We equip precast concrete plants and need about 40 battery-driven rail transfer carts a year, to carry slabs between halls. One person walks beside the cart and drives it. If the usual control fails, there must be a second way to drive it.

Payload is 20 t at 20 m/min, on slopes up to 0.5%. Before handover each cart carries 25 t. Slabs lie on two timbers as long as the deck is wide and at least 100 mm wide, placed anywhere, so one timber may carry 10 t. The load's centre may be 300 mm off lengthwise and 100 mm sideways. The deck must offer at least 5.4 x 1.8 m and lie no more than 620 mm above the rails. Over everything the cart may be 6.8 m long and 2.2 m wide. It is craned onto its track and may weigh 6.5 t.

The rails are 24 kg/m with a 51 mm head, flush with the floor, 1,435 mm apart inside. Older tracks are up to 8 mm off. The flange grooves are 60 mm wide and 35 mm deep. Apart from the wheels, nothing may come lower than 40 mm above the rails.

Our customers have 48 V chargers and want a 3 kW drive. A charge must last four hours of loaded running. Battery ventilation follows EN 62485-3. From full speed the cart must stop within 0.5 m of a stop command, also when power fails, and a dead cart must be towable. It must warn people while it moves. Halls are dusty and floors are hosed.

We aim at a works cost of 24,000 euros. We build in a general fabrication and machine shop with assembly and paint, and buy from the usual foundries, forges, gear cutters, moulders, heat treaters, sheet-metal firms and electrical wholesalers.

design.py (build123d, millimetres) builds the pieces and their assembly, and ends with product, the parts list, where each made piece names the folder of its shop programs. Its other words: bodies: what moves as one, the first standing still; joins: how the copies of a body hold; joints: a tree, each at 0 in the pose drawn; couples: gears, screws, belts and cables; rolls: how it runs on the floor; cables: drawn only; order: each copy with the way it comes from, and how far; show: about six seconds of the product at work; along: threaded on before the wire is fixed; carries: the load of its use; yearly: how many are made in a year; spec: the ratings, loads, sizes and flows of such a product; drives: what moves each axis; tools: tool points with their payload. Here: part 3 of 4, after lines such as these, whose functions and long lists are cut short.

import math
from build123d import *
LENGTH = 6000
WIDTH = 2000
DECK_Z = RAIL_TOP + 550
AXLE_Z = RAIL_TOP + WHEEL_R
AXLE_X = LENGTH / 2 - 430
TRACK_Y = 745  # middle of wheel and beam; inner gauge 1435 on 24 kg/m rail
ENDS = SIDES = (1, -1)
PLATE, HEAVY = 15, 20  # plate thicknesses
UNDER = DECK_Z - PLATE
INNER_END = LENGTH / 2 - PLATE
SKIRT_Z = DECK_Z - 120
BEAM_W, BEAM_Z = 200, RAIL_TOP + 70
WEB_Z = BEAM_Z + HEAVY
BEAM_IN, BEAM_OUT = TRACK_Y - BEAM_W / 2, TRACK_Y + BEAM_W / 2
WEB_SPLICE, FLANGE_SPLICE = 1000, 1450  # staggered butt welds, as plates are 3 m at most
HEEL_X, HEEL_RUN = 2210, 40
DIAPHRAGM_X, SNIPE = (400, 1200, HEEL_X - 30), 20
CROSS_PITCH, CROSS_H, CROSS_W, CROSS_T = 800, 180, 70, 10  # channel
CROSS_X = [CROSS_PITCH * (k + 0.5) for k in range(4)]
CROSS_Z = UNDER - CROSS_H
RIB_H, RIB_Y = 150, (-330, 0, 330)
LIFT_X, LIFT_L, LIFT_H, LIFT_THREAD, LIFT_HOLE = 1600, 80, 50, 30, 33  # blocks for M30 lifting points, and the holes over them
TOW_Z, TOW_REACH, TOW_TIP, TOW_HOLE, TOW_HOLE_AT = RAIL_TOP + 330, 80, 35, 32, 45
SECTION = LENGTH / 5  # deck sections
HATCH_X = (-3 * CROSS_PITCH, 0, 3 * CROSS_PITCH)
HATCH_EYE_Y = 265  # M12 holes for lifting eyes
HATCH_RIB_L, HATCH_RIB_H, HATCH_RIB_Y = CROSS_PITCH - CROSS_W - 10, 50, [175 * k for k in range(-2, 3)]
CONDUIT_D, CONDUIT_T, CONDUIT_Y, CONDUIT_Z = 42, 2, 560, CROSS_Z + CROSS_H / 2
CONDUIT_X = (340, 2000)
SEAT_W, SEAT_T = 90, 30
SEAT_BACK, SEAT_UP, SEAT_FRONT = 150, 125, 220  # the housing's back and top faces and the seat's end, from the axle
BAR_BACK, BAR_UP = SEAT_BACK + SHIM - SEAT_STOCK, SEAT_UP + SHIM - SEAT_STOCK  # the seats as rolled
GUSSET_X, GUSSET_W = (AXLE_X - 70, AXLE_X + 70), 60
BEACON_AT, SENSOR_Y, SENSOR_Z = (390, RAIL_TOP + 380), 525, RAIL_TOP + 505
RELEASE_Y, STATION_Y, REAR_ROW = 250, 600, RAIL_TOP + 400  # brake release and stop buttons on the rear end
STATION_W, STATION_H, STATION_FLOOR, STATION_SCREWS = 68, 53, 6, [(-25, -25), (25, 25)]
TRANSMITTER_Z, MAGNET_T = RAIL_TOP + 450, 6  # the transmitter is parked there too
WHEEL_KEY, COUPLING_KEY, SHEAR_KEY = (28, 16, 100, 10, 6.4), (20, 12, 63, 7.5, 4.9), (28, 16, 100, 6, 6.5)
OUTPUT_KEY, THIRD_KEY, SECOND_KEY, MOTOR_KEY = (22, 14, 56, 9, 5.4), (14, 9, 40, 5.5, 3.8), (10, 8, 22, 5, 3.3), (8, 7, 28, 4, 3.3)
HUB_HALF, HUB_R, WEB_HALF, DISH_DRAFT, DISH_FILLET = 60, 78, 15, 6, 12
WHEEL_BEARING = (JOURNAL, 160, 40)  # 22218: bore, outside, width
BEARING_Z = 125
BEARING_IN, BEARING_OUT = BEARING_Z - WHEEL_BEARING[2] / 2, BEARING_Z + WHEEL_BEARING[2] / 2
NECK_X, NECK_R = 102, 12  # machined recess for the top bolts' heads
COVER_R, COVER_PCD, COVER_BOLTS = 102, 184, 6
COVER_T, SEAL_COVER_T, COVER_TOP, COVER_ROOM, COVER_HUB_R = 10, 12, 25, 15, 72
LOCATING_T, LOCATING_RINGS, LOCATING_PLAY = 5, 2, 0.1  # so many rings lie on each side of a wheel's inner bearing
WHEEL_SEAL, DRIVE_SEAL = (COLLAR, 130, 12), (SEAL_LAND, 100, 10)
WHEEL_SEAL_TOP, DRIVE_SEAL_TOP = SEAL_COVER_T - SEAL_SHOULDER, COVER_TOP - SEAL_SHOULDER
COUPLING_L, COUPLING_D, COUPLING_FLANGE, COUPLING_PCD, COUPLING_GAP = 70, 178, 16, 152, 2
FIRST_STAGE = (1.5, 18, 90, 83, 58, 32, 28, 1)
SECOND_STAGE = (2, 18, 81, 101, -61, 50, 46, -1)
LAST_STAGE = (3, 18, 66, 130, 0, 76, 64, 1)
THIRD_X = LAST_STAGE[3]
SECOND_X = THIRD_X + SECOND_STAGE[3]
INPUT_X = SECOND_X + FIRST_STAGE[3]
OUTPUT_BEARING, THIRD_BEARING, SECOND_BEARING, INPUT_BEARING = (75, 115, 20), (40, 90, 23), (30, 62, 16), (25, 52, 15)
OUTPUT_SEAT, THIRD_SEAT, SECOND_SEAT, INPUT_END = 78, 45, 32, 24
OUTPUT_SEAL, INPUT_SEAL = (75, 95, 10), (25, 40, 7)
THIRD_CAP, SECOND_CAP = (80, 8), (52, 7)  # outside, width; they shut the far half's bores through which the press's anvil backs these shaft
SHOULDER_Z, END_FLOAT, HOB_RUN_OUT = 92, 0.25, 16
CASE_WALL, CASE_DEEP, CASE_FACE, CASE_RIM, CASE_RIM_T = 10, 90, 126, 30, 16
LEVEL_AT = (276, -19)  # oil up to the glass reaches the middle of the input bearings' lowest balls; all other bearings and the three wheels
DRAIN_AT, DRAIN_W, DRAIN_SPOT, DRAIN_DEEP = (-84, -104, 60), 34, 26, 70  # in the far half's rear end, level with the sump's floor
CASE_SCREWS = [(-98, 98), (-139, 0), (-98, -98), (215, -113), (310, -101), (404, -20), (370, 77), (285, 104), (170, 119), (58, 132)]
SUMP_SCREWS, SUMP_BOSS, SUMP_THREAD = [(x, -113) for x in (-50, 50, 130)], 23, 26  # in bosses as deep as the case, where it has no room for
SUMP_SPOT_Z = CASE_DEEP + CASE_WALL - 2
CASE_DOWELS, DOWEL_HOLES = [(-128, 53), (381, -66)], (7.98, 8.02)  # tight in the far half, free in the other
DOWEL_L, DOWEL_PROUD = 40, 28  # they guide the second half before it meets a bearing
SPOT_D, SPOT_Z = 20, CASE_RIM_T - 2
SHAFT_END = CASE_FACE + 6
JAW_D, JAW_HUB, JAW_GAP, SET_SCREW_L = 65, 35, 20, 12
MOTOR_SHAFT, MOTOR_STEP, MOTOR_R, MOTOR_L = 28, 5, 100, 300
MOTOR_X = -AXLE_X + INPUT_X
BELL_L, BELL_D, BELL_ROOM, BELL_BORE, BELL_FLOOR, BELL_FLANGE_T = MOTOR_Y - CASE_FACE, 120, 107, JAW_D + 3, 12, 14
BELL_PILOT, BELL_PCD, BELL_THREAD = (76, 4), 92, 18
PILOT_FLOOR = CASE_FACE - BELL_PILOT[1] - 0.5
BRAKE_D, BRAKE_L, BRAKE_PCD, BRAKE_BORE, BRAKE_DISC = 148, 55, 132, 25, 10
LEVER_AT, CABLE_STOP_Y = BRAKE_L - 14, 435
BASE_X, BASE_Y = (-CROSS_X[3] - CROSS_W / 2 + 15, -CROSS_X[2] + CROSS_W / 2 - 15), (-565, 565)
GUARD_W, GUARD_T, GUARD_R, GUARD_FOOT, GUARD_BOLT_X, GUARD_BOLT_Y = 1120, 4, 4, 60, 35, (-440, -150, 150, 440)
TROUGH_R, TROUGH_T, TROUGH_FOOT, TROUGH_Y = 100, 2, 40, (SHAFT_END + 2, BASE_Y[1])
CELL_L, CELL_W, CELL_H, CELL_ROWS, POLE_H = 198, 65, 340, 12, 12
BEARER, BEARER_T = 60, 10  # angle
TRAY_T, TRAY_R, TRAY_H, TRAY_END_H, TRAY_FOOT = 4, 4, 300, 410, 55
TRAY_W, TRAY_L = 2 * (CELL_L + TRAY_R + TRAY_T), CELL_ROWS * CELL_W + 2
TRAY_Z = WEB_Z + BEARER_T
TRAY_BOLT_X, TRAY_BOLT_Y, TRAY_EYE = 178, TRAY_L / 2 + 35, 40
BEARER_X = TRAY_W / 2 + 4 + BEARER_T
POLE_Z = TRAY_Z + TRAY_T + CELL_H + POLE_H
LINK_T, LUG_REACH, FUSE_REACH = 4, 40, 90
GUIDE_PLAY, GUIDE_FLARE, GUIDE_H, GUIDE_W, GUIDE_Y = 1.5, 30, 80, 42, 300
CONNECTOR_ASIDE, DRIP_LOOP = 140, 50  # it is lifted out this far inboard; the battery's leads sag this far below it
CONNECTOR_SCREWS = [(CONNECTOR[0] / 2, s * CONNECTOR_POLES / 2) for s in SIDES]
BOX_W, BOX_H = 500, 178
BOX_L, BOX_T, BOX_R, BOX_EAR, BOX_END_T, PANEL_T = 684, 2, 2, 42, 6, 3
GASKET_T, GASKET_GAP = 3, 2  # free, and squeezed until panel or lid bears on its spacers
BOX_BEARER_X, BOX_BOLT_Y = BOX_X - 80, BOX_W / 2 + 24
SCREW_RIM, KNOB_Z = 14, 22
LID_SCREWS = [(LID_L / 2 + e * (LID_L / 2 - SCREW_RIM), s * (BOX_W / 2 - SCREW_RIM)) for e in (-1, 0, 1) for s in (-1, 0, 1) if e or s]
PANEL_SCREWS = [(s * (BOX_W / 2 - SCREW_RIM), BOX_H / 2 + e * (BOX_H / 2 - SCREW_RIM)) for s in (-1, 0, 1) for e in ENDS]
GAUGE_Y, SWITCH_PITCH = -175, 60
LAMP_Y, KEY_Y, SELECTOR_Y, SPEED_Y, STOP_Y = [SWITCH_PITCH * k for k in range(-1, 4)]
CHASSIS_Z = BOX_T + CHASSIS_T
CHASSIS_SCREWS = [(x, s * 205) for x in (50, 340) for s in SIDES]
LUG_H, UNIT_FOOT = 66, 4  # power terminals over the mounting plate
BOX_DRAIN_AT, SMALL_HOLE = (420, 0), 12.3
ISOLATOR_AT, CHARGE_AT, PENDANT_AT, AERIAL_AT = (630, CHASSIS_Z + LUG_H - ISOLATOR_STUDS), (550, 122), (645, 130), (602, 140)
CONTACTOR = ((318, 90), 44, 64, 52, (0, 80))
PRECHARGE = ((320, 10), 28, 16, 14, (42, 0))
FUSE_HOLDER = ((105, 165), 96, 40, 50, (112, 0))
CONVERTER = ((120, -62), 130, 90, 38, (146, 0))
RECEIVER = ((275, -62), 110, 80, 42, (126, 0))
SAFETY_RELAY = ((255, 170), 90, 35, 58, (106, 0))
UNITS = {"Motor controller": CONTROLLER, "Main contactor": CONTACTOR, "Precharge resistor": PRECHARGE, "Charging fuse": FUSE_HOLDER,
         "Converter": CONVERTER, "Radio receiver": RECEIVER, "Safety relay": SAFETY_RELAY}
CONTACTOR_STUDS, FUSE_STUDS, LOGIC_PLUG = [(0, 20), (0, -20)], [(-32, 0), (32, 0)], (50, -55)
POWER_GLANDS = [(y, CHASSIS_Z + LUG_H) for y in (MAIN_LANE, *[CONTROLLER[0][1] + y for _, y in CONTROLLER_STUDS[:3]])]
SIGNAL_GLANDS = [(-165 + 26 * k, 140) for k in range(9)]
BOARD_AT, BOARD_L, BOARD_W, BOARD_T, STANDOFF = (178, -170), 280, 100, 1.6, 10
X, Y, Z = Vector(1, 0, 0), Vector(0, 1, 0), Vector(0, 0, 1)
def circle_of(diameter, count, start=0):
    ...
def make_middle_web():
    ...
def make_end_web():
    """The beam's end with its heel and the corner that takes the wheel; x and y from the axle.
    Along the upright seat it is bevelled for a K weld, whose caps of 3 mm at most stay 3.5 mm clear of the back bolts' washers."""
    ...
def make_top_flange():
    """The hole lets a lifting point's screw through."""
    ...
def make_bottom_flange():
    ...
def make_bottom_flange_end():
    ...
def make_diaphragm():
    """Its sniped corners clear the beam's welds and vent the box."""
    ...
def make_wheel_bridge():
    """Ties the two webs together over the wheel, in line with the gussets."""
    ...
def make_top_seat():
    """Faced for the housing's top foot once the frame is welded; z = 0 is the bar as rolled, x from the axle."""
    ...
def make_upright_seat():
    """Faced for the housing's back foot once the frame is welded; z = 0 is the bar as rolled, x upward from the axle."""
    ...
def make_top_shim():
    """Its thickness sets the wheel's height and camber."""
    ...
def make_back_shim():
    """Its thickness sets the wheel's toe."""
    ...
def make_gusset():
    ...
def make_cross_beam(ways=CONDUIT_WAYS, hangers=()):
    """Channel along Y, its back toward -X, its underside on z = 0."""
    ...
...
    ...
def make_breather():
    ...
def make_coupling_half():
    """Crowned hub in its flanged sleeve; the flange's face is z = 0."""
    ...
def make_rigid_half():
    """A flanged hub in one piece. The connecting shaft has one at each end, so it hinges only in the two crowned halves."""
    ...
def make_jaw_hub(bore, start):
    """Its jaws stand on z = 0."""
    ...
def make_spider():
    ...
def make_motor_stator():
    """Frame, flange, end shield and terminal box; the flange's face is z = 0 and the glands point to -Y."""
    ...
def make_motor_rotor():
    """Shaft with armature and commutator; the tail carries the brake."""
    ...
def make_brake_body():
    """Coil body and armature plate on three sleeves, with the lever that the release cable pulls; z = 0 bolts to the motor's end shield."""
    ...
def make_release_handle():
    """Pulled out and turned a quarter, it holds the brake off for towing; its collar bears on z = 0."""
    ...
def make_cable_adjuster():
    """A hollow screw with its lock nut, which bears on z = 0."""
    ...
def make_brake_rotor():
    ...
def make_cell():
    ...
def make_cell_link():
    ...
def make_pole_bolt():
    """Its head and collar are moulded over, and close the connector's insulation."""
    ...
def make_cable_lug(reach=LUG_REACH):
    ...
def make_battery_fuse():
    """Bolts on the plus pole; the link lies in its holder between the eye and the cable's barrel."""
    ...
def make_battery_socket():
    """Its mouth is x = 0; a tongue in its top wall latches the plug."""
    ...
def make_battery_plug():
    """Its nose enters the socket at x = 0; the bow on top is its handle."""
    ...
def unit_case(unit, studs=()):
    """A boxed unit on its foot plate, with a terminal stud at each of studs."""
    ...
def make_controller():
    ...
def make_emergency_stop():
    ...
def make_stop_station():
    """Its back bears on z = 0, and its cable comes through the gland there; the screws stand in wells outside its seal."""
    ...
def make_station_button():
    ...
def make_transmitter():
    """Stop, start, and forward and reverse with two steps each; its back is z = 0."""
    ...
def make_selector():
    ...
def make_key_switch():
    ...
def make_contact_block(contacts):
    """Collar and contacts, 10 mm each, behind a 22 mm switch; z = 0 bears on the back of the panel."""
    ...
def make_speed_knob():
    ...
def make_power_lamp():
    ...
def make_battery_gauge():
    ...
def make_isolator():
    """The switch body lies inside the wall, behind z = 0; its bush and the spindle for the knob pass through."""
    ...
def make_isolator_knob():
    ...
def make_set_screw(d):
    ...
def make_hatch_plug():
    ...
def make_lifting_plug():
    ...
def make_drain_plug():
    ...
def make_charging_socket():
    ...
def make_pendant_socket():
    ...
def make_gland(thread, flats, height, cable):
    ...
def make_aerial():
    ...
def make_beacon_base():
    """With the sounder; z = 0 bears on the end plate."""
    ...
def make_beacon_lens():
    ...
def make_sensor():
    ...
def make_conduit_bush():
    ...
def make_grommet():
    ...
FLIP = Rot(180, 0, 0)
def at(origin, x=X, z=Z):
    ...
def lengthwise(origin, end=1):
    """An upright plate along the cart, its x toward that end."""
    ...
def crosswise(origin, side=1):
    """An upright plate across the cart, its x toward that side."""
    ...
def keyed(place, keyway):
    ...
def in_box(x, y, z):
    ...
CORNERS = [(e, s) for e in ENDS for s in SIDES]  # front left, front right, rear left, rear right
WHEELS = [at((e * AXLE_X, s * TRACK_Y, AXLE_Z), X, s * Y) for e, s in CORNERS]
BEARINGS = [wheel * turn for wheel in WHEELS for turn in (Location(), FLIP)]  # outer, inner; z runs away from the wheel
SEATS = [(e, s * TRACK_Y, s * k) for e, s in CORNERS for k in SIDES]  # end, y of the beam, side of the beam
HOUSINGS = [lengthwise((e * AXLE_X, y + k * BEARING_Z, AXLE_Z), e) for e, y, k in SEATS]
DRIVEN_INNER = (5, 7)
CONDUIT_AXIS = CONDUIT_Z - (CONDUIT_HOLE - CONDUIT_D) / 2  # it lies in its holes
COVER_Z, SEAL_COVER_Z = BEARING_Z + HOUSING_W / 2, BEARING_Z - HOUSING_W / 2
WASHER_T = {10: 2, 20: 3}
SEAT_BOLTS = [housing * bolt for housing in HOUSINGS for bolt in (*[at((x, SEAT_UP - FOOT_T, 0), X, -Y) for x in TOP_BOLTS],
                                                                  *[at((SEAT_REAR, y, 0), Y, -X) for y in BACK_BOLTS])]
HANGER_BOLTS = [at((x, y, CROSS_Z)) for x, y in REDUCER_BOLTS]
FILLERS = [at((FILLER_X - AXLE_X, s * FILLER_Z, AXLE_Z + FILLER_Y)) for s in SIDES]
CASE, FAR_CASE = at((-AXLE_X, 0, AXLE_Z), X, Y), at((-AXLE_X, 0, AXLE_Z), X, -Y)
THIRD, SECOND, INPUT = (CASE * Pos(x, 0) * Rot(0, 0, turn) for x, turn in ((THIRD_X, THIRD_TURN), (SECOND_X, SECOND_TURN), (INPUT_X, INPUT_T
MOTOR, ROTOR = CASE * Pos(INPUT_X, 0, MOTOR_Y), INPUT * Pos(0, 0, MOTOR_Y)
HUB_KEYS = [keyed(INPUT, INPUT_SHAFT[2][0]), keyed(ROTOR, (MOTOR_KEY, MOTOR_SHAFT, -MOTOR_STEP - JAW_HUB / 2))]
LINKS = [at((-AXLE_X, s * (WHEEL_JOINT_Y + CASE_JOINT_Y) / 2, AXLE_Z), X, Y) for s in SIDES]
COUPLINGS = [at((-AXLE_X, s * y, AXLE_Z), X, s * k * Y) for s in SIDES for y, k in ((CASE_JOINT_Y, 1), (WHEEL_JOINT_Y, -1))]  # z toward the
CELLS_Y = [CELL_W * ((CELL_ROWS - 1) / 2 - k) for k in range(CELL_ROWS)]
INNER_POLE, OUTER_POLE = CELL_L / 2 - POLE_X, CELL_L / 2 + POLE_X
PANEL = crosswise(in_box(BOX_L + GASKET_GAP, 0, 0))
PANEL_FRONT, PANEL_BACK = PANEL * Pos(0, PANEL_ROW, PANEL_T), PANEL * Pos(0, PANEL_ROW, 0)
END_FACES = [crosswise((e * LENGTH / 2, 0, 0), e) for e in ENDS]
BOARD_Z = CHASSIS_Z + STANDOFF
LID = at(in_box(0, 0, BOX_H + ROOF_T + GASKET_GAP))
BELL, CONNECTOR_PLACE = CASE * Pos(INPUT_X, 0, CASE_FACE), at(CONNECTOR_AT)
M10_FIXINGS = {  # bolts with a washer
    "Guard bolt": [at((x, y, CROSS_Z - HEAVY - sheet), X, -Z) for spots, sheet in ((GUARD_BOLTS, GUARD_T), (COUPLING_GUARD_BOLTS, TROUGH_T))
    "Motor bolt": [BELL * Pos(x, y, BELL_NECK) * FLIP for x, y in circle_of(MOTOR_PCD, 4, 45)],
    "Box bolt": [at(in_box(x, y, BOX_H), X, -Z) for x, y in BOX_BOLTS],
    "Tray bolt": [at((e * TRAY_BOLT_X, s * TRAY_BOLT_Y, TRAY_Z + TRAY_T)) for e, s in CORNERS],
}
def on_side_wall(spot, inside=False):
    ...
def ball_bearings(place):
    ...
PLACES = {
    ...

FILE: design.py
    "Bottom flange end": [at((e * (FLANGE_SPLICE + HEEL_X) / 2, s * TRACK_Y, BEAM_Z + HEAVY / 2), e * X) for s in SIDES for e in ENDS],
    "Top seat": [at((e * AXLE_X, y + k * BEARING_Z, AXLE_Z + BAR_UP), e * X) for e, y, k in SEATS],
    "Upright seat": [at((e * (AXLE_X - BAR_BACK), y + k * BEARING_Z, AXLE_Z), Z, -e * X) for e, y, k in SEATS],
    "Gusset": [crosswise((e * x, y + k * BEAM_W / 2, AXLE_Z + BAR_UP + SEAT_T), k) for e, y, k in SEATS for x in GUSSET_X],
    "Cross beam": [at((e * x, 0, CROSS_Z), e * X) for x in CROSS_X[:3] for e in ENDS],
    "Front cross beam": [at((CROSS_X[3], 0, CROSS_Z))],
    "Rear cross beam": [at((-CROSS_X[3], 0, CROSS_Z), -X)],
    "Deck rib": [lengthwise((e * (x + (CROSS_PITCH + CROSS_T - CROSS_W) / 2), y, UNDER), e) for x in CROSS_X[:2] for e in ENDS for y in RIB_Y],
    "Conduit": [at((e * sum(CONDUIT_X) / 2, s * CONDUIT_Y, CONDUIT_AXIS), Y, X) for e, s in CORNERS],
    "Battery bearer": [at((e * BEARER_X, 0, WEB_Z), -e * X) for e in ENDS],
    "Side guide": [lengthwise((e * GUIDE_X, s * GUIDE_Y, WEB_Z + BEARER), e) for e, s in CORNERS],
    "End stop": [crosswise((e * TRAY_BOLT_X, s * (TRAY_L / 2 + TRAY_FOOT + GUIDE_PLAY), TRAY_Z), s) for e, s in CORNERS],
    "Connector bracket": [CONNECTOR_PLACE],
    "Box bearer": [at((BOX_BEARER_X, 0, CROSS_Z))],
    "Drive base": [at((-AXLE_X, 0, CROSS_Z - HEAVY / 2))],
    "Cable stop": [lengthwise((MOTOR_X, CABLE_STOP_Y, CROSS_Z))],
    "Outrigger": [crosswise((e * x, s * (BEAM_OUT + WIDTH / 2 - PLATE) / 2, (SKIRT_Z + UNDER) / 2)) for s in SIDES for e in ENDS for x in CROSS_X],
    "Lifting block": [at((e * LIFT_X, s * TRACK_Y, UNDER - HEAVY)) for s in SIDES for e in ENDS],
    "Towing eye": [at((e * LENGTH / 2, TRACK_Y, TOW_Z), -e * Y) for e in ENDS],
    "End plate": [END_FACES[0] * Pos(0, 0, -PLATE / 2)],
    "Rear end plate": [END_FACES[1] * Pos(0, 0, -PLATE / 2)],
    "Skirt": [lengthwise((e * INNER_END / 2, s * (WIDTH - PLATE) / 2, (SKIRT_Z + UNDER) / 2), e) for s in SIDES for e in ENDS],
    "Deck frame": [at((x, 0, UNDER + PLATE / 2)) for x in HATCH_X],
    "Deck plate": [at((e * SECTION, 0, UNDER + PLATE / 2), e * X) for e in ENDS],
    "Hatch": [at((x, 0, UNDER + PLATE / 2)) for x in HATCH_X[::2]],
    "Battery hatch": [at((HATCH_X[1], 0, UNDER + PLATE / 2))],
    "Hatch plug": [at((x, s * HATCH_EYE_Y, DECK_Z - 0.5)) for x in HATCH_X for s in SIDES],
    "Lifting plug": [at((e * LIFT_X, s * TRACK_Y, DECK_Z - 0.5)) for e, s in CORNERS],
    "Hatch rib": [lengthwise((x, y, UNDER)) for x in HATCH_X for y in HATCH_RIB_Y],
    "Hatch screw": [at((middle + x, y, DECK_Z - 0.2)) for middle in HATCH_X for x, y in HATCH_SCREWS],
    "Conduit bush": [at((e * x, s * CONDUIT_Y, CONDUIT_AXIS), Y, k * e * X) for e, s in CORNERS for x, k in zip(CONDUIT_X, (-1, 1))],
    "Grommet": [at((e * (CROSS_X[3] + (CROSS_T - CROSS_W) / 2), y, z), Y, X) for e, y, z in (
        (1, -CONDUIT_Y, CONDUIT_Z), (-1, -CONDUIT_Y, CONDUIT_Z), (-1, RELEASE_Y, REAR_ROW))],
    # wheel units
    "Wheel": WHEELS,
    "Idle shaft": WHEELS[:2],
    "Drive shaft": WHEELS[2:],
    "Wheel key": [keyed(wheel, IDLE_SHAFT[2][0]) for wheel in WHEELS],
    "Wheel spacer": [wheel * Pos(0, 0, HUB_HALF) for wheel in WHEELS],
    "Housing": HOUSINGS,
    "Wheel bearing inner": [side * Pos(0, 0, BEARING_Z) for side in BEARINGS],
    "Wheel bearing outer": [side * Pos(0, 0, BEARING_Z) for side in BEARINGS],
    "Locating ring": [side * Pos(0, 0, z + k * LOCATING_T) for side in BEARINGS[1::2] for z in (BEARING_IN - LOCATING_RINGS * LOCATING_T, BEARING_OUT)
                      for k in range(LOCATING_RINGS)],
    "Locknut": [side * Pos(0, 0, BEARING_OUT) for side in BEARINGS],
    "Seal cover": [side * Pos(0, 0, SEAL_COVER_Z) * FLIP for side in BEARINGS],
    # The lips of wheel and drive seals point away from the bearing: spent grease lifts them and leaves, and grit presses them shut
    "Wheel seal": [side * Pos(0, 0, SEAL_COVER_Z) * FLIP * Pos(0, 0, WHEEL_SEAL_TOP - WHEEL_SEAL[2]) for side in BEARINGS],
    "End cover": [side * Pos(0, 0, COVER_Z) for k, side in enumerate(BEARINGS) if k not in DRIVEN_INNER],
    "Drive cover": [BEARINGS[k] * Pos(0, 0, COVER_Z) for k in DRIVEN_INNER],
    "Drive seal": [BEARINGS[k] * Pos(0, 0, COVER_Z + DRIVE_ROOM) for k in DRIVEN_INNER],
    "Cover bolt": [side * Pos(x, y, COVER_Z + COVER_T) for side in BEARINGS for x, y in circle_of(COVER_PCD, COVER_BOLTS, 30)],
    "Grease nipple": [housing * at((NECK_X, 0, 0), Y, X) for housing in HOUSINGS],
    "Shear key": [housing * at((0, SEAT_UP - SHEAR_KEY[3], 0), X, Y) for housing in HOUSINGS],
    "Top shim": [at((e * AXLE_X, y + k * BEARING_Z, AXLE_Z + SEAT_UP), e * X) for e, y, k in SEATS],
    "Back shim": [at((e * (AXLE_X - SEAT_BACK), y + k * BEARING_Z, AXLE_Z), Z, -e * X) for e, y, k in SEATS],
    "Seat bolt": [bolt * Pos(0, 0, WASHER_T[20]) for bolt in SEAT_BOLTS],
    "Washer M20": [*SEAT_BOLTS, *HANGER_BOLTS],
    # drive
    "Connecting shaft": LINKS,
    "Coupling half": [joint * FLIP for joint in COUPLINGS],
    "Rigid half": COUPLINGS,
    "Coupling key": [keyed(place, keyway) for k in (0, 1) for place, keyway in (
        (CASE, OUTPUT_SHAFT[2][1 + k]), (LINKS[k], CONNECTING_SHAFT[2][1 - k]), (WHEELS[2 + k], DRIVE_SHAFT[2][1]), (LINKS[k], CONNECTING_SHAFT[2][k]))],
    "Coupling bolt": [joint * Pos(x, y, COUPLING_FLANGE) for joint in COUPLINGS for x, y in circle_of(COUPLING_PCD, 6, 30)],
    "Coupling nut": [joint * FLIP * Pos(x, y, COUPLING_FLANGE) for joint in COUPLINGS for x, y in circle_of(COUPLING_PCD, 6, 30)],
    "Output shaft": [CASE], "Output gear": [CASE], "Output key": [keyed(CASE, OUTPUT_SHAFT[2][0])], "Output spacer": [CASE * Pos(0, 0, -SHOULDER_Z)],
    "Third shaft": [THIRD], "Second gear": [THIRD], "Third key": [keyed(THIRD, THIRD_SHAFT[2][0])], "Third spacer": [THIRD * Pos(0, 0, -SHOULDER_Z)],
    "Second shaft": [SECOND], "First gear": [SECOND], "Second key": [keyed(SECOND, SECOND_SHAFT[2][0])],
    "Second spacer": [SECOND * Pos(0, 0, GEAR_1[1])], "Pinion spacer": [SECOND * Pos(0, 0, -SHOULDER_Z)],
    "Input shaft": [INPUT],
    **{f"{name} bearing {ring}": ball_bearings(place) for name, place in (("Output", CASE), ("Third", THIRD), ("Second", SECOND), ("Input", INPUT)) for ring in ("inner", "outer")},
    "Motor side case": [CASE],
    "Far side case": [FAR_CASE],
    "Case dowel": [FAR_CASE * Pos(x, y, -DOWEL_PROUD) for x, y in CASE_DOWELS],
    "Case screw": [CASE * Pos(x, -y, SPOT_Z) for x, y in CASE_SCREWS],
    "Sump screw": [CASE * Pos(x, -y, SUMP_SPOT_Z) for x, y in SUMP_SCREWS],
    "Output seal": [case * Pos(0, 0, CASE_FACE) * FLIP for case in (CASE, FAR_CASE)],
    "Input seal": [CASE * Pos(INPUT_X, 0, PILOT_FLOOR) * FLIP],
    "Third cap": [FAR_CASE * Pos(THIRD_X, 0, CASE_FACE) * FLIP],
    "Second cap": [FAR_CASE * Pos(SECOND_X, 0, CASE_FACE) * FLIP],
    "Breather": FILLERS[:1],
    "Oil plug": [FILLERS[1], FAR_CASE * at(DRAIN_AT, Y, -X)],
    "Oil glass": [FAR_CASE * Pos(*LEVEL_AT, CASE_FACE)],
    "Reducer bolt": [bolt * Pos(0, 0, WASHER_T[20]) for bolt in HANGER_BOLTS],
    "Motor key": [*HUB_KEYS, keyed(ROTOR, (MOTOR_KEY, BRAKE_BORE, MOTOR_L + 19))],
    "Reducer hub": [INPUT * Pos(0, 0, SHAFT_END + JAW_HUB)],
    "Spider": [INPUT * Pos(0, 0, SHAFT_END + JAW_HUB)],
    "Motor hub": [INPUT * Pos(0, 0, SHAFT_END + JAW_HUB + JAW_GAP) * FLIP],
    "Set screw": [key * Pos(0, 0, MOTOR_KEY[1] + SET_SCREW_L) for key in HUB_KEYS],
    "Bell housing": [BELL],
    "Bell screw": [BELL * Pos(x, y, BELL_FLOOR) for x, y in circle_of(BELL_PCD, 4, 45)],
    "Motor stator": [MOTOR],
    "Motor rotor": [ROTOR],
    "Brake rotor": [ROTOR * Pos(0, 0, MOTOR_L)],
    "Brake body": [MOTOR * Pos(0, 0, MOTOR_L)],
    "Brake screw": [MOTOR * Pos(x, y, MOTOR_L + BRAKE_L) for x, y in circle_of(BRAKE_PCD, 3, 90)],
    "Cable adjuster": [at((MOTOR_X, CABLE_STOP_Y - PLATE / 2, REAR_ROW), X, -Y)],
    "Release handle": [END_FACES[1] * Pos(-RELEASE_Y, REAR_ROW)],
    "Drive guard": [at((BASE_X[0], -GUARD_W / 2, CROSS_Z - HEAVY))],
    "Coupling guard": [at((-AXLE_X, s * TROUGH_Y[0], CROSS_Z - HEAVY), s * X) for s in SIDES],
    "Washer M10": [spot for spots in M10_FIXINGS.values() for spot in spots],
    **{name: [spot * Pos(0, 0, WASHER_T[10]) for spot in spots] for name, spots in M10_FIXINGS.items()},

    # battery
    "Battery tray": [at((0, -TRAY_L / 2, TRAY_Z))],
    "Tray end": [at((s * TRAY_END_W / 2, s * TRAY_L / 2, TRAY_Z), s * Y) for s in SIDES],
    "Cell": [at((e * CELL_L / 2, y, TRAY_Z + TRAY_T)) for e in ENDS for y in CELLS_Y],
    # The links wind from row to row, so that neighbouring poles differ by 8 V at most and the two terminals lie 715 mm apart
    "Cell link": [*[at((0, y, POLE_Z)) for y in CELLS_Y], *[at(((-1) ** k * OUTER_POLE, y - CELL_W / 2, POLE_Z), Y) for k, y in enumerate(CELLS_Y[:-1])]],
    "Cable lug": [at((-OUTER_POLE, CELLS_Y[-1], POLE_Z), -X)],
    "Battery fuse": [at((-OUTER_POLE, CELLS_Y[0], POLE_Z), -X)],
    "Battery plug": [CONNECTOR_PLACE],
    "Battery socket": [CONNECTOR_PLACE],
    "Socket screw": [CONNECTOR_PLACE * Pos(x, y, -PLATE) * FLIP for x, y in CONNECTOR_SCREWS],
    "Pole bolt": [at((e * x, y, POLE_Z + LINK_T)) for e in ENDS for y in CELLS_Y for x in (INNER_POLE, OUTER_POLE)],
    # control box
    "Control box": [at(in_box(0, 0, 0))],
    "Gland plate": [crosswise(in_box(0, 0, 0))],
    "Panel frame": [crosswise(in_box(BOX_L - BOX_END_T, 0, 0))],
    "Panel gasket": [crosswise(in_box(BOX_L + (GASKET_GAP - GASKET_T) / 2, 0, 0))],
    "Panel spacer": [cover * Pos(x, y, -GASKET_GAP) for cover, screws in ((PANEL, PANEL_SCREWS), (LID, LID_SCREWS)) for x, y in screws],
    "Panel": [PANEL],
    "Panel screw": [PANEL * Pos(x, y, PANEL_T) for x, y in PANEL_SCREWS],
    "Box roof": [at(in_box(0, 0, BOX_H))],
    "Lid gasket": [LID * Pos(0, 0, -(GASKET_GAP + GASKET_T) / 2)],
    "Box lid": [LID],
    "Lid screw": [LID * Pos(x, y, PANEL_T) for x, y in LID_SCREWS],
    "Drain plug": [at(in_box(*BOX_DRAIN_AT, 0), X, -Z)],
    "Mounting plate": [at(in_box(0, 0, BOX_T))],
    "Plate screw": [at(in_box(x, y, 0), X, -Z) for x, y in CHASSIS_SCREWS],
    **{name: [at(in_box(*unit[0], CHASSIS_Z))] for name, unit in UNITS.items()},
    "Unit screw": [at(in_box(x, y, CHASSIS_Z + UNIT_FOOT)) for x, y in UNIT_SCREWS],
    "Standoff": [at(in_box(x, y, CHASSIS_Z)) for x, y in BOARD_POSTS],
    "Relay board": [at(in_box(*BOARD_AT, BOARD_Z))],
    "Board screw": [at(in_box(x, y, BOARD_Z + BOARD_T)) for x, y in BOARD_POSTS],
    "Power gland": [at(in_box(0, y, z), Y, -X) for y, z in POWER_GLANDS],
    "Signal gland": [at(in_box(0, y, z), Y, -X) for y, z in SIGNAL_GLANDS],
    "Aerial": [on_side_wall(AERIAL_AT)],
    "Wall nut": [on_side_wall(AERIAL_AT, inside=True) * FLIP, at(in_box(*BOX_DRAIN_AT, BOX_T))],
    "Isolator": [on_side_wall(ISOLATOR_AT, inside=True) * Rot(0, 0, 90)],
    "Isolator knob": [on_side_wall(ISOLATOR_AT, inside=True) * Pos(0, 0, KNOB_Z)],
    "Charging socket": [on_side_wall(CHARGE_AT)],
    "Socket nut": [on_side_wall(CHARGE_AT, inside=True) * FLIP],
    "Pendant socket": [on_side_wall(PENDANT_AT)],
    "Speed knob": [PANEL_FRONT * Pos(SPEED_Y, 0)],
    "Panel nut": [on_side_wall(PENDANT_AT, inside=True) * FLIP, PANEL_BACK * Pos(LAMP_Y, 0) * FLIP, on_side_wall(ISOLATOR_AT),
                  PANEL_BACK * Pos(SPEED_Y, 0) * FLIP, END_FACES[1] * Pos(-RELEASE_Y, REAR_ROW, -PLATE) * FLIP],
    "Battery gauge": [PANEL_FRONT * Pos(GAUGE_Y, 0)],
    "Gauge nut": [PANEL_BACK * Pos(GAUGE_Y, 0) * FLIP],
    "Power lamp": [PANEL_FRONT * Pos(LAMP_Y, 0)],
    "Key switch": [PANEL_FRONT * Pos(KEY_Y, 0)],
    "Selector": [PANEL_FRONT * Pos(SELECTOR_Y, 0)],
    "Emergency stop": [PANEL_FRONT * Pos(STOP_Y, 0)],
    "Contact block": [PANEL_BACK * Pos(y, 0) for y in (KEY_Y, STOP_Y)],
    "Selector block": [PANEL_BACK * Pos(SELECTOR_Y, 0)],
    "Beacon base": [face * Pos(*BEACON_AT) for face in END_FACES],
    "Beacon lamp": [face * Pos(*BEACON_AT, 18) for face in END_FACES],
    "Obstacle sensor": [face * Pos(s * SENSOR_Y, SENSOR_Z) for face in END_FACES for s in SIDES],
    "Stop station": [END_FACES[1] * Pos(x, y) for x, y in STATIONS],
    "Station button": [END_FACES[1] * Pos(x, y, STATION_H) for x, y in STATIONS],
    "Station screw": [END_FACES[1] * Pos(x, y, STATION_FLOOR) for x, y in STATION_HOLES],
    "Transmitter magnet": [END_FACES[1] * Pos(0, TRANSMITTER_Z)],
    "Radio transmitter": [END_FACES[1] * Pos(0, TRANSMITTER_Z, MAGNET_T)],
}


def copies(name, piece):
    return [place * piece for place in PLACES[name]]


if __name__ == "__main__":
    assembly = Compound(children=[
        *copies("Top flange", make_top_flange()),  # Top flange
        *copies("Diaphragm", make_diaphragm()),  # Diaphragm
        *copies("Wheel bridge", make_wheel_bridge()),  # Wheel bridge
        *copies("Middle web", make_middle_web()),  # Middle web
        *copies("End web", make_end_web()),  # End web
        *copies("Bottom flange", make_bottom_flange()),  # Bottom flange
        *copies("Bottom flange end", make_bottom_flange_end()),  # Bottom flange end
        *copies("Top seat", make_top_seat()),  # Top seat
        *copies("Upright seat", make_upright_seat()),  # Upright seat
        *copies("Gusset", make_gusset()),  # Gusset
        *copies("Cross beam", make_cross_beam()),  # Cross beam
        *copies("Front cross beam", make_front_cross_beam()),  # Front cross beam
        *copies("Rear cross beam", make_rear_cross_beam()),  # Rear cross beam
        *copies("Deck rib", make_deck_rib()),  # Deck rib
        *copies("Conduit", make_conduit()),  # Conduit
        *copies("Battery bearer", make_battery_bearer()),  # Battery bearer
        *copies("Side guide", make_side_guide()),  # Side guide
        *copies("End stop", make_end_stop()),  # End stop
        *copies("Connector bracket", make_connector_bracket()),  # Connector bracket
        *copies("Box bearer", make_box_bearer()),  # Box bearer
        *copies("Drive base", make_drive_base()),  # Drive base
        *copies("Cable stop", make_cable_stop()),  # Cable stop
        *copies("Outrigger", make_outrigger()),  # Outrigger
        *copies("Lifting block", make_lifting_block()),  # Lifting block
        *copies("Towing eye", make_towing_eye()),  # Towing eye
        *copies("End plate", make_end_plate()),  # End plate
        *copies("Rear end plate", make_rear_end_plate()),  # Rear end plate
        *copies("Skirt", make_skirt()),  # Skirt
        *copies("Deck frame", make_deck_frame()),  # Deck frame
        *copies("Deck plate", make_deck_plate()),  # Deck plate
        *copies("Hatch", make_hatch()),  # Hatch
        *copies("Battery hatch", make_battery_hatch()),  # Battery hatch
        *copies("Hatch plug", make_hatch_plug()),  # Hatch plug
        *copies("Lifting plug", make_lifting_plug()),  # Lifting plug
        *copies("Hatch rib", make_hatch_rib()),  # Hatch rib
        *copies("Hatch screw", make_countersunk_screw(25)),  # Hatch screw
        *copies("Conduit bush", make_conduit_bush()),  # Conduit bush
        *copies("Grommet", make_grommet()),  # Grommet
        *copies("Wheel", make_wheel()),  # Wheel
        *copies("Idle shaft", make_idle_shaft()),  # Idle shaft
        *copies("Drive shaft", make_drive_shaft()),  # Drive shaft
        *copies("Wheel key", make_key(WHEEL_KEY)),  # Wheel key
        *copies("Wheel spacer", make_wheel_spacer()),  # Wheel spacer
        *copies("Housing", make_housing()),  # Housing
        *copies("Wheel bearing inner", make_roller_bearing_inner()),  # Wheel bearing inner
        *copies("Wheel bearing outer", make_roller_bearing_outer()),  # Wheel bearing outer
        *copies("Locating ring", make_ring(150, WHEEL_BEARING[1] - 0.2, LOCATING_T)),  # Locating ring
        *copies("Locknut", make_locknut()),  # Locknut
        *copies("Seal cover", make_seal_cover()),  # Seal cover
        *copies("Wheel seal", make_seal(*WHEEL_SEAL)),  # Wheel seal
        *copies("End cover", make_end_cover()),  # End cover
        *copies("Drive cover", make_drive_cover()),  # Drive cover
        *copies("Drive seal", make_seal(*DRIVE_SEAL)),  # Drive seal
        *copies("Cover bolt", make_bolt(10, 90)),  # Cover bolt
        *copies("Grease nipple", make_grease_nipple()),  # Grease nipple
        *copies("Shear key", make_key(SHEAR_KEY)),  # Shear key
        *copies("Top shim", make_top_shim()),  # Top shim
        *copies("Back shim", make_back_shim()),  # Back shim
        *copies("Seat bolt", make_bolt(20, 65)),  # Seat bolt
        *copies("Washer M20", make_ring(21, 37, WASHER_T[20])),  # Washer M20
        *copies("Connecting shaft", make_connecting_shaft()),  # Connecting shaft
        *copies("Coupling half", make_coupling_half()),  # Coupling half
        *copies("Rigid half", make_rigid_half()),  # Rigid half
        *copies("Coupling key", make_key(COUPLING_KEY)),  # Coupling key
        *copies("Coupling bolt", make_bolt(10, 45)),  # Coupling bolt
        *copies("Coupling nut", make_locking_nut()),  # Coupling nut
        *copies("Output shaft", make_output_shaft()),  # Output shaft
        *copies("Output gear", make_output_gear()),  # Output gear
        *copies("Output key", make_key(OUTPUT_KEY)),  # Output key
        *copies("Output spacer", make_output_spacer()),  # Output spacer
        *copies("Third shaft", make_third_shaft()),  # Third shaft
        *copies("Second gear", make_second_gear()),  # Second gear
        *copies("Third key", make_key(THIRD_KEY)),  # Third key
        *copies("Third spacer", make_third_spacer()),  # Third spacer
        *copies("Second shaft", make_second_shaft()),  # Second shaft
        *copies("First gear", make_first_gear()),  # First gear
        *copies("Second key", make_key(SECOND_KEY)),  # Second key
        *copies("Second spacer", make_second_spacer()),  # Second spacer
        *copies("Pinion spacer", make_pinion_spacer()),  # Pinion spacer
        *copies("Input shaft", make_input_shaft()),  # Input shaft
        *copies("Output bearing inner", make_ball_bearing_inner(OUTPUT_BEARING)),  # Output bearing inner
        *copies("Output bearing outer", make_ball_bearing_outer(OUTPUT_BEARING)),  # Output bearing outer
        *copies("Third bearing inner", make_ball_bearing_inner(THIRD_BEARING)),  # Third bearing inner
        *copies("Third bearing outer", make_ball_bearing_outer(THIRD_BEARING)),  # Third bearing outer
        *copies("Second bearing inner", make_ball_bearing_inner(SECOND_BEARING)),  # Second bearing inner
        *copies("Second bearing outer", make_ball_bearing_outer(SECOND_BEARING)),  # Second bearing outer
        *copies("Input bearing inner", make_ball_bearing_inner(INPUT_BEARING)),  # Input bearing inner
        *copies("Input bearing outer", make_ball_bearing_outer(INPUT_BEARING)),  # Input bearing outer
        *copies("Motor side case", make_motor_side_case()),  # Motor side case
        *copies("Far side case", make_far_side_case()),  # Far side case
        *copies("Case dowel", make_dowel()),  # Case dowel
        *copies("Case screw", make_cap_screw(10, 30)),  # Case screw
        *copies("Sump screw", make_cap_screw(10, 120)),  # Sump screw
        *copies("Output seal", make_seal(*OUTPUT_SEAL)),  # Output seal
        *copies("Input seal", make_seal(*INPUT_SEAL)),  # Input seal
        *copies("Third cap", make_sealing_cap(*THIRD_CAP)),  # Third cap
        *copies("Second cap", make_sealing_cap(*SECOND_CAP)),  # Second cap
        *copies("Breather", make_breather()),  # Breather
        *copies("Oil plug", make_oil_plug()),  # Oil plug
        *copies("Oil glass", make_oil_glass()),  # Oil glass
        *copies("Reducer bolt", make_bolt(20, 45)),  # Reducer bolt
        *copies("Motor key", make_key(MOTOR_KEY)),  # Motor key
        *copies("Reducer hub", make_jaw_hub(INPUT_END, 0)),  # Reducer hub
        *copies("Spider", make_spider()),  # Spider
        *copies("Motor hub", make_jaw_hub(MOTOR_SHAFT, 45)),  # Motor hub
        *copies("Set screw", make_set_screw(8)),  # Set screw
        *copies("Bell housing", make_bell_housing()),  # Bell housing
        *copies("Bell screw", make_cap_screw(8, 25)),  # Bell screw
        *copies("Motor stator", make_motor_stator()),  # Motor stator
        *copies("Motor rotor", make_motor_rotor()),  # Motor rotor
        *copies("Brake rotor", make_brake_rotor()),  # Brake rotor
        *copies("Brake body", make_brake_body()),  # Brake body
        *copies("Brake screw", make_cap_screw(6, 65)),  # Brake screw
        *copies("Motor bolt", make_bolt(10, 30)),  # Motor bolt
        *copies("Cable adjuster", make_cable_adjuster()),  # Cable adjuster
        *copies("Release handle", make_release_handle()),  # Release handle
        *copies("Drive guard", make_drive_guard()),  # Drive guard
        *copies("Coupling guard", make_coupling_guard()),  # Coupling guard
        *copies("Washer M10", make_ring(10.5, 20, WASHER_T[10])),  # Washer M10
        *copies("Guard bolt", make_bolt(10, 20)),  # Guard bolt
        *copies("Battery tray", make_battery_tray()),  # Battery tray
        *copies("Tray end", make_tray_end()),  # Tray end
        *copies("Tray bolt", make_bolt(10, 16)),  # Tray bolt
        *copies("Cell", make_cell()),  # Cell
        *copies("Cell link", make_cell_link()),  # Cell link
        *copies("Cable lug", make_cable_lug()),  # Cable lug
        *copies("Battery fuse", make_battery_fuse()),  # Battery fuse
        *copies("Pole bolt", make_pole_bolt()),  # Pole bolt
        *copies("Battery plug", make_battery_plug()),  # Battery plug
        *copies("Battery socket", make_battery_socket()),  # Battery socket
        *copies("Socket screw", make_cap_screw(6, 25)),  # Socket screw
        *copies("Control box", make_control_box()),  # Control box
        *copies("Gland plate", make_gland_plate()),  # Gland plate
        *copies("Panel frame", make_panel_frame()),  # Panel frame
        *copies("Panel gasket", make_panel_gasket()),  # Panel gasket
        *copies("Panel spacer", make_ring(6.4, 12, GASKET_GAP)),  # Panel spacer
        *copies("Panel", make_panel()),  # Panel
        *copies("Panel screw", make_button_screw(12)),  # Panel screw
        *copies("Box roof", make_box_roof()),  # Box roof
        *copies("Lid gasket", make_lid_gasket()),  # Lid gasket
        *copies("Box lid", make_box_lid()),  # Box lid
        *copies("Lid screw", make_button_screw(12)),  # Lid screw
        *copies("Drain plug", make_drain_plug()),  # Drain plug
        *copies("Box bolt", make_bolt(10, 20)),  # Box bolt
        *copies("Mounting plate", make_mounting_plate()),  # Mounting plate
        *copies("Plate screw", make_button_screw(10)),  # Plate screw
        *copies("Motor controller", make_controller()),  # Motor controller
        *copies("Main contactor", unit_case(CONTACTOR, CONTACTOR_STUDS)),  # Main contactor
        *copies("Precharge resistor", unit_case(PRECHARGE)),  # Precharge resistor
        *copies("Charging fuse", unit_case(FUSE_HOLDER, FUSE_STUDS)),  # Charging fuse
        *copies("Converter", unit_case(CONVERTER)),  # Converter
        *copies("Radio receiver", unit_case(RECEIVER)),  # Radio receiver
        *copies("Safety relay", unit_case(SAFETY_RELAY)),  # Safety relay
        *copies("Unit screw", make_cap_screw(5, 10)),  # Unit screw
        *copies("Standoff", make_standoff()),  # Standoff
        *copies("Relay board", make_relay_board()),  # Relay board
        *copies("Board screw", make_cap_screw(3, 6)),  # Board screw
        *copies("Power gland", make_gland(20, 25, 27, 11.2)),  # Power gland
        *copies("Signal gland", make_gland(12, 15, 20, 5.2)),  # Signal gland
        *copies("Aerial", make_aerial()),  # Aerial
        *copies("Wall nut", make_nut(12, 15, 3)),  # Wall nut
        *copies("Isolator", make_isolator()),  # Isolator
        *copies("Isolator knob", make_isolator_knob()),  # Isolator knob
        *copies("Charging socket", make_charging_socket()),  # Charging socket
        *copies("Socket nut", make_nut(40, 46, 5)),  # Socket nut
        *copies("Pendant socket", make_pendant_socket()),  # Pendant socket
        *copies("Speed knob", make_speed_knob()),  # Speed knob
        *copies("Panel nut", make_nut(22, 27, 4)),  # Panel nut
        *copies("Battery gauge", make_battery_gauge()),  # Battery gauge
        *copies("Gauge nut", make_nut(52, 60, 6)),  # Gauge nut
        *copies("Power lamp", make_power_lamp()),  # Power lamp
        *copies("Key switch", make_key_switch()),  # Key switch
        *copies("Selector", make_selector()),  # Selector
        *copies("Emergency stop", make_emergency_stop()),  # Emergency stop
        *copies("Contact block", make_contact_block(2)),  # Contact block
        *copies("Selector block", make_contact_block(3)),  # Selector block
        *copies("Beacon base", make_beacon_base()),  # Beacon base
        *copies("Beacon lamp", make_beacon_lens()),  # Beacon lamp
        *copies("Obstacle sensor", make_sensor()),  # Obstacle sensor
        *copies("Stop station", make_stop_station()),  # Stop station
        *copies("Station button", make_station_button()),  # Station button
        *copies("Station screw", make_cap_screw(4, 16)),  # Station screw
        *copies("Transmitter magnet", make_ring(5, 43, MAGNET_T)),  # Transmitter magnet
        *copies("Radio transmitter", make_transmitter()),  # Radio transmitter
    ])


# ================================================================ names, joins and order of assembly
def one(name, k=0):
    return f"{name}-{k + 1}"


def some(name, numbers):
    return [one(name, k) for k in numbers]


def every(*names):
    return [one(name, k) for name in names for k in range(len(PLACES[name]))]


def block(name, k, size):
    """The k-th run of so many copies."""
    return some(name, range(k * size, (k + 1) * size))


def washers(bolt):
    """The M10 washers under these bolts."""
    under = [name for name, spots in M10_FIXINGS.items() for _ in spots]
    return some("Washer M10", [k for k, name in enumerate(under) if name == bolt])


def paired(first, second, how):
    return [[a, b, how] for a, b in zip(first, second, strict=True)]


def welded(first, second):
    return [[a, b, "weld"] for a in first for b in second]


def put(names, way=Z, travel=60):
    return {"put": [names] if isinstance(names, str) else names, "from": list(way), "travel": travel}


def start(name):
    return {"put": [name]}


def group(name, *steps):
    return {"group": name, "steps": list(steps)}


def end_web(side, face, end):
    """Side, face and end count 0 toward +, 1 toward -."""
    return one("End web", 4 * side + 2 * face + end)


def seat_numbers(side, end):
    """The seats of a corner, on the beam's + and - face."""
    return [4 * end + 2 * side + (face + side) % 2 for face in (0, 1)]


def web_at(side, face, end, x):
    return one("Middle web", 2 * side + face) if x < WEB_SPLICE else end_web(side, face, end)


def cross_beam(k, end):
    return one("Cross beam", 2 * k + end) if k < 3 else every("Front cross beam", "Rear cross beam")[end]


def deck_at(end, x):
    return one("Deck frame", 1) if x < SECTION / 2 else one("Deck plate", end) if x < 1.5 * SECTION else one("Deck frame", 2 - 2 * end)


TWO = (0, 1)
END_PLATES, HATCHES = every("End plate", "Rear end plate"), ["Hatch-1", "Battery hatch-1", "Hatch-2"]


def frame_welds():
    """MAG fillet welds; the splices of webs, flanges, skirts and deck are butt welds from both faces, with the root gouged.
    The upright seats take K welds of full penetration in place of fillets."""
    welds = []
    for side in TWO:
        middle, outer, inner = block("Middle web", side, 2), side, 1 - side
        welds += welded([one("Bottom flange", side)], middle) + welded([one("Top flange", 2 * side)], [one("Top flange", 2 * side + 1)])
        welds += welded([one("Skirt", 2 * side)], [one("Skirt", 2 * side + 1)]) + welded(every("Battery bearer"), [one("Bottom flange", side), middle[inner]])
        for end in TWO:
            n, webs = 2 * side + end, [end_web(side, face, end) for face in TWO]
            welds += paired(middle, webs, "weld") + welded([one("Top flange", n)], [*middle, *webs, *block("Diaphragm", n, 3), *block("Wheel bridge", n, 2), one("Lifting block", n)])
            welds += welded([one("Bottom flange", side), one("Bottom flange end", n), END_PLATES[end]], webs)
            welds += welded([one("Bottom flange", side)], [one("Bottom flange end", n)])
            for name, x in zip([*block("Diaphragm", n, 3), one("Lifting block", n)], [*DIAPHRAGM_X, LIFT_X]):
                welds += welded([name], [web_at(side, face, end, x) for face in TWO])
            for web, k in zip(webs, seat_numbers(side, end)):
                welds += welded([web], [one("Top seat", k), one("Upright seat", k), *block("Gusset", k, 2), *block("Wheel bridge", n, 2)])
                welds += welded([one("Top seat", k)], [one("Upright seat", k), *block("Gusset", k, 2)])
            for k, x in enumerate(CROSS_X):
                welds += welded([cross_beam(k, end)], [web_at(side, inner, end, x)])
            for name, x in zip(block("Outrigger", n, 4), CROSS_X):
                welds += welded([name], [web_at(side, outer, end, x), one("Skirt", n)])
            welds += welded([one("Skirt", n)], [END_PLATES[end]])
            for x in (0, SECTION, 2 * SECTION):
                welds += welded([deck_at(end, x)], [one("Skirt", n), *[web_at(side, face, end, x) for face in TWO if x or end]])
    for end in TWO:
        welds += welded([deck_at(end, SECTION)], [deck_at(end, 0), deck_at(end, 2 * SECTION)]) + welded([deck_at(end, 2 * SECTION)], [END_PLATES[end]])
        welds += welded(block("Conduit", end, 2), [cross_beam(k, end) for k in range(3)])
        for k, x in enumerate(CROSS_X):
            welds += welded([cross_beam(k, end)], [deck_at(end, x)])
        for k in TWO:
            welds += welded(block("Deck rib", 2 * k + end, 3), [cross_beam(k, end), cross_beam(k + 1, end), deck_at(end, SECTION), deck_at(end, 2 * k * SECTION)])
        welds += welded([one("Battery bearer", end)], block("Side guide", end, 2) + block("End stop", end, 2))
    welds += welded(every("Box bearer"), [end_web(side, 1 - side, 0) for side in TWO]) + welded(every("Connector bracket"), [cross_beam(0, 0)])
    welds += paired(every("Towing eye"), END_PLATES, "weld")
    return welds + welded(every("Drive base"), [cross_beam(2, 1), cross_beam(3, 1), "Cable stop-1"])


def spliced(name, first, ahead=(), behind=()):
    """Plates are butt-welded into one length on the floor, where both faces can be reached."""
    return group(name, start(first), *[put(piece, X) for piece in ahead], *[put(piece, -X) for piece in behind])


def splice_steps(side):
    return [spliced(f"top flange {side + 1}", one("Top flange", 2 * side), behind=[one("Top flange", 2 * side + 1)]),
            spliced(f"skirt {side + 1}", one("Skirt", 2 * side), behind=[one("Skirt", 2 * side + 1)]),
            spliced(f"bottom flange {side + 1}", one("Bottom flange", side), *[[name] for name in block("Bottom flange end", side, 2)]),
            *[spliced(f"web {2 * side + face + 1}", one("Middle web", 2 * side + face), *[[end_web(side, face, end)] for end in TWO]) for face in TWO]]


def beam_steps(side):
    """A box beam is closed round its diaphragms, then gets its wheel seats."""
    steps = [start(f"@top flange {side + 1}"), put(block("Diaphragm", side, 6) + block("Wheel bridge", side, 4) + block("Lifting block", side, 2), -Z),
             put(f"@web {2 * side + 1}", Y), put(f"@web {2 * side + 2}", -Y), put(f"@bottom flange {side + 1}", -Z)]
    seats = [seat_numbers(side, end) for end in TWO]
    steps += [put(some(name, seats[0] + seats[1]), -Z, 300) for name in ("Top seat", "Upright seat")]
    return steps + [put([name for pair in seats for name in block("Gusset", pair[face], 2)], way) for face, way in zip(TWO, (Y, -Y))]


def frame_steps():
    # The frame is tacked and welded on its back in a fixture and turned for the deck; the ways given are those of the upright cart
    steps = [*splice_steps(0), *splice_steps(1), spliced("deck", "Deck frame-2", *[[deck_at(end, k * SECTION) for k in (1, 2)] for end in TWO]),
             group("left beam", *beam_steps(0)), group("right beam", *beam_steps(1)), start("@left beam"), put(every("Battery bearer"), -Y, 100),
             put("@right beam", -Y, 100), put(every("Side guide", "End stop", "Box bearer"), Z, 200)]
    for k in range(4):
        steps.append(put([cross_beam(k, end) for end in TWO], Z, 200))
        if k < 2:
            steps += [put(block("Deck rib", 2 * k + end, 3), way, 100) for end, way in zip(TWO, (X, -X))]
        if k == 2:
            steps += [put(block("Conduit", end, 2), way, 2700) for end, way in zip(TWO, (X, -X))]
    steps += [put("Drive base-1", -Z, 400), put("Cable stop-1", Z, 200), {"put": ["Connector bracket-1"], "path": [[0, -CONNECTOR_ASIDE, 0], [0, 0, 200]]}]
    for side, way in zip(TWO, (Y, -Y)):
        steps += [put(block("Outrigger", side, 8), way), put(f"@skirt {side + 1}", way)]
    return steps + [put(END_PLATES[0], X), put("Towing eye-1", X), put(END_PLATES[1], -X), put("Towing eye-2", -X), put("@deck")]


OUTER_COVERS = [*every("End cover")[:5], "Drive cover-1", "End cover-6", "Drive cover-2"]
WHEEL_SHAFTS = every("Idle shaft", "Drive shaft")


def wheel_steps(n):
    """The groups of wheel unit n, the unit itself last. The wheel seals go onto their lands over a fitting sleeve."""
    out = CORNERS[n][1] * Y
    groups, steps = [], [start(WHEEL_SHAFTS[n]), put(one("Wheel key", n), X), put(one("Wheel", n), out, 240), put(one("Wheel spacer", n), out, 120)]
    for k, way in ((2 * n, out), (2 * n + 1, -out)):
        rings, cover = block("Locating ring", n, 2 * LOCATING_RINGS) if k % 2 else [], OUTER_COVERS[k]
        groups.append(group(f"housing {k + 1}", start(one("Seal cover", k)), put(one("Wheel seal", k), way), put(one("Housing", k), way),
                            *[put(ring, way, 80) for ring in rings[:LOCATING_RINGS]], put(one("Grease nipple", k), CORNERS[n][0] * X), put(one("Shear key", k))))
        if k in DRIVEN_INNER:
            groups.append(group(f"sealed cover {n - 1}", start(cover), put(one("Drive seal", n - 2), -way)))
            cover = f"@sealed cover {n - 1}"
        steps += [put(f"@housing {k + 1}", way, 220), put([one("Wheel bearing inner", k), one("Wheel bearing outer", k)], way, 200),
                  put(one("Locknut", k), way, 150), *[put(ring, way, 150) for ring in rings[LOCATING_RINGS:]], put(cover, way, 150),
                  put(block("Cover bolt", k, COVER_BOLTS), way, 100)]
    if n > 1:
        side = n - 2
        steps += [put(one("Coupling key", 4 * side + 2), X), put(one("Coupling half", 2 * side + 1), -out, 80)]
    return [*groups, group(f"wheel unit {n + 1}", *steps, put(block("Top shim", n, 2)))]


def wheel_unit_steps(n):
    """Lifted into its seat from below and bolted up and back."""
    # The welded frame is too long for the mill, so a portable mill faces its seats and cuts their key pockets, all from one datum
    # Shims, ground to measure, bring toe and camber within 0.5 mrad. A locating ring taken to the other side of its bearing moves the wheel 5 mm
    # across; the outer bearing then still floats by 5 mm, and on a driven wheel the two crowned coupling hubs slide 2.5 mm each in their sleeves
    up, back = ([8 * n + k for k in ks] for ks in ((0, 1, 4, 5), (2, 3, 6, 7)))
    inward = -CORNERS[n][0] * X
    return [*wheel_steps(n), put(f"@wheel unit {n + 1}", -Z, 400), put(block("Back shim", n, 2), -Z, 220),
            put(some("Washer M20", up), -Z), put(some("Seat bolt", up), -Z, 70),
            put(some("Washer M20", back), inward), put(some("Seat bolt", back), inward, 70)]


def bearing_rings(name, k):
    """Copy 0 is on the motor's side."""
    return [one(f"{name} bearing {ring}", k) for ring in ("inner", "outer")]


def sideways(place):
    return place.x_axis.direction


def wound_in(stage, pinion, x):
    """A helical gear enters its mesh with a turn."""
    return {"lead": round(360 * gear_sizes(stage, pinion)[2] / twist(stage, pinion), 2), "at": [x - AXLE_X, 0, AXLE_Z]}


def reducer_steps():
    """The far half lies under the press, open side up. A bearing that can pass the gears goes onto its shaft beforehand. The other three are
    pressed in the case, against an anvil that stands up through the bore of the seal or cap, so that no force goes through the balls."""
    # The case's split gets liquid sealant, and the case 4.5 litres of gear oil, up to its glass; neither is a piece
    lift = SHOULDER_Z + INPUT_BEARING[2] - CASE_DEEP + 0.5
    return [
        group("third set", start("Third shaft-1"), put("Third key-1", sideways(THIRD)), put("Second gear-1", -Y, 90), put("Third spacer-1", -Y),
              put(bearing_rings("Third", 1), -Y)),
        group("output set", start("Output shaft-1"), put("Output key-1", X), put("Output gear-1", -Y, 250), put(bearing_rings("Output", 0), Y, 130)),
        group("second set", start("Second shaft-1"), put("Second key-1", sideways(SECOND)), put("First gear-1", Y, 90), put("Second spacer-1", Y),
              put(bearing_rings("Second", 0), Y, 130)),
        group("input set", start("Input shaft-1"), put(bearing_rings("Input", 0), Y, 130), put(bearing_rings("Input", 1), -Y)),
        group("reducer", start("Far side case-1"), *[put(bearing_rings(name, 1), Y, 130) for name in ("Output", "Second")],
              put(every("Output spacer", "Pinion spacer"), Y, 130), put("@third set", Y, 130),
              {**put("@output set", Y, 330), **wound_in(LAST_STAGE, False, 0)}, {**put("@second set", Y, 230), **wound_in(SECOND_STAGE, True, SECOND_X)},
              {"put": ["@input set"], "path": [[0, lift, 0], [25, 0, 0], [0, 230, 0]], **wound_in(FIRST_STAGE, True, INPUT_X)},
              put(bearing_rings("Third", 0), Y), put(every("Case dowel"), Y), put("Motor side case-1", Y, 220), put(every("Case screw", "Sump screw"), Y, 130),
              put(["Output seal-1", "Input seal-1"], Y, 100), put(["Output seal-2", "Third cap-1", "Second cap-1"], -Y, 100),
              put(["Breather-1", "Oil plug-1"]), put("Oil plug-2", -X), put("Oil glass-1", -Y),
              put(["Coupling key-1", "Coupling key-5"], X), put("Coupling half-1", Y, 80), put("Coupling half-3", -Y, 80),
              put("Motor key-1", sideways(INPUT)), put("Reducer hub-1", Y), put("Set screw-1", sideways(INPUT)), put("Spider-1", Y))]

def drive_steps():
    """Reducer and motor are joined on the bench and lifted in as one."""
    steps = [
        *reducer_steps(),
        group("motor", {"put": ["Motor stator-1", "Motor rotor-1"]}, put(["Motor key-2", "Motor key-3"], sideways(INPUT)), put("Motor hub-1", -Y),
              put("Set screw-2", sideways(INPUT)), put(["Brake rotor-1", "Brake body-1"], Y), put(every("Brake screw"), Y, 70)),
        group("gearmotor", start("@reducer"), put("Bell housing-1", Y, 80), put(every("Bell screw"), Y, 120), put("@motor", Y, 80),
              *[{"put": names[k:k + 2], "path": [[0, -35, 0], [0, 0, up]]} for names in (washers("Motor bolt"), every("Motor bolt")) for k, up in ((0, -150), (2, 150))]),
        put("@gearmotor", -Z, 400), put(every("Washer M20")[-4:]), put(every("Reducer bolt"))]
    for k, out in zip(TWO, (Y, -Y)):
        steps += [group(f"connecting set {k + 1}", start(one("Connecting shaft", k)), put(some("Coupling key", (4 * k + 1, 4 * k + 3)), X),
                        put(one("Rigid half", 2 * k), -out, 80), put(one("Rigid half", 2 * k + 1), out, 80)), put(f"@connecting set {k + 1}", -Z, 300)]
        for joint, way in ((2 * k, out), (2 * k + 1, -out)):
            for name, lift in (("Coupling bolt", way * 48), ("Coupling nut", way * -16)):
                for aside, numbers in ((80, (0, 1, 5)), (-80, (2, 3, 4))):
                    steps.append({"put": some(name, [6 * joint + n for n in numbers]), "path": [list(lift), [aside, 0, 0], [0, 0, -400]]})
    return steps + [put(every("Drive guard", "Coupling guard"), -Z, 400), put(washers("Guard bolt"), -Z), put(every("Guard bolt"), -Z),
                    put("Cable adjuster-1", -Y), put("Grommet-3", X), put("Release handle-1", -X, 90), put("Panel nut-5", X)]
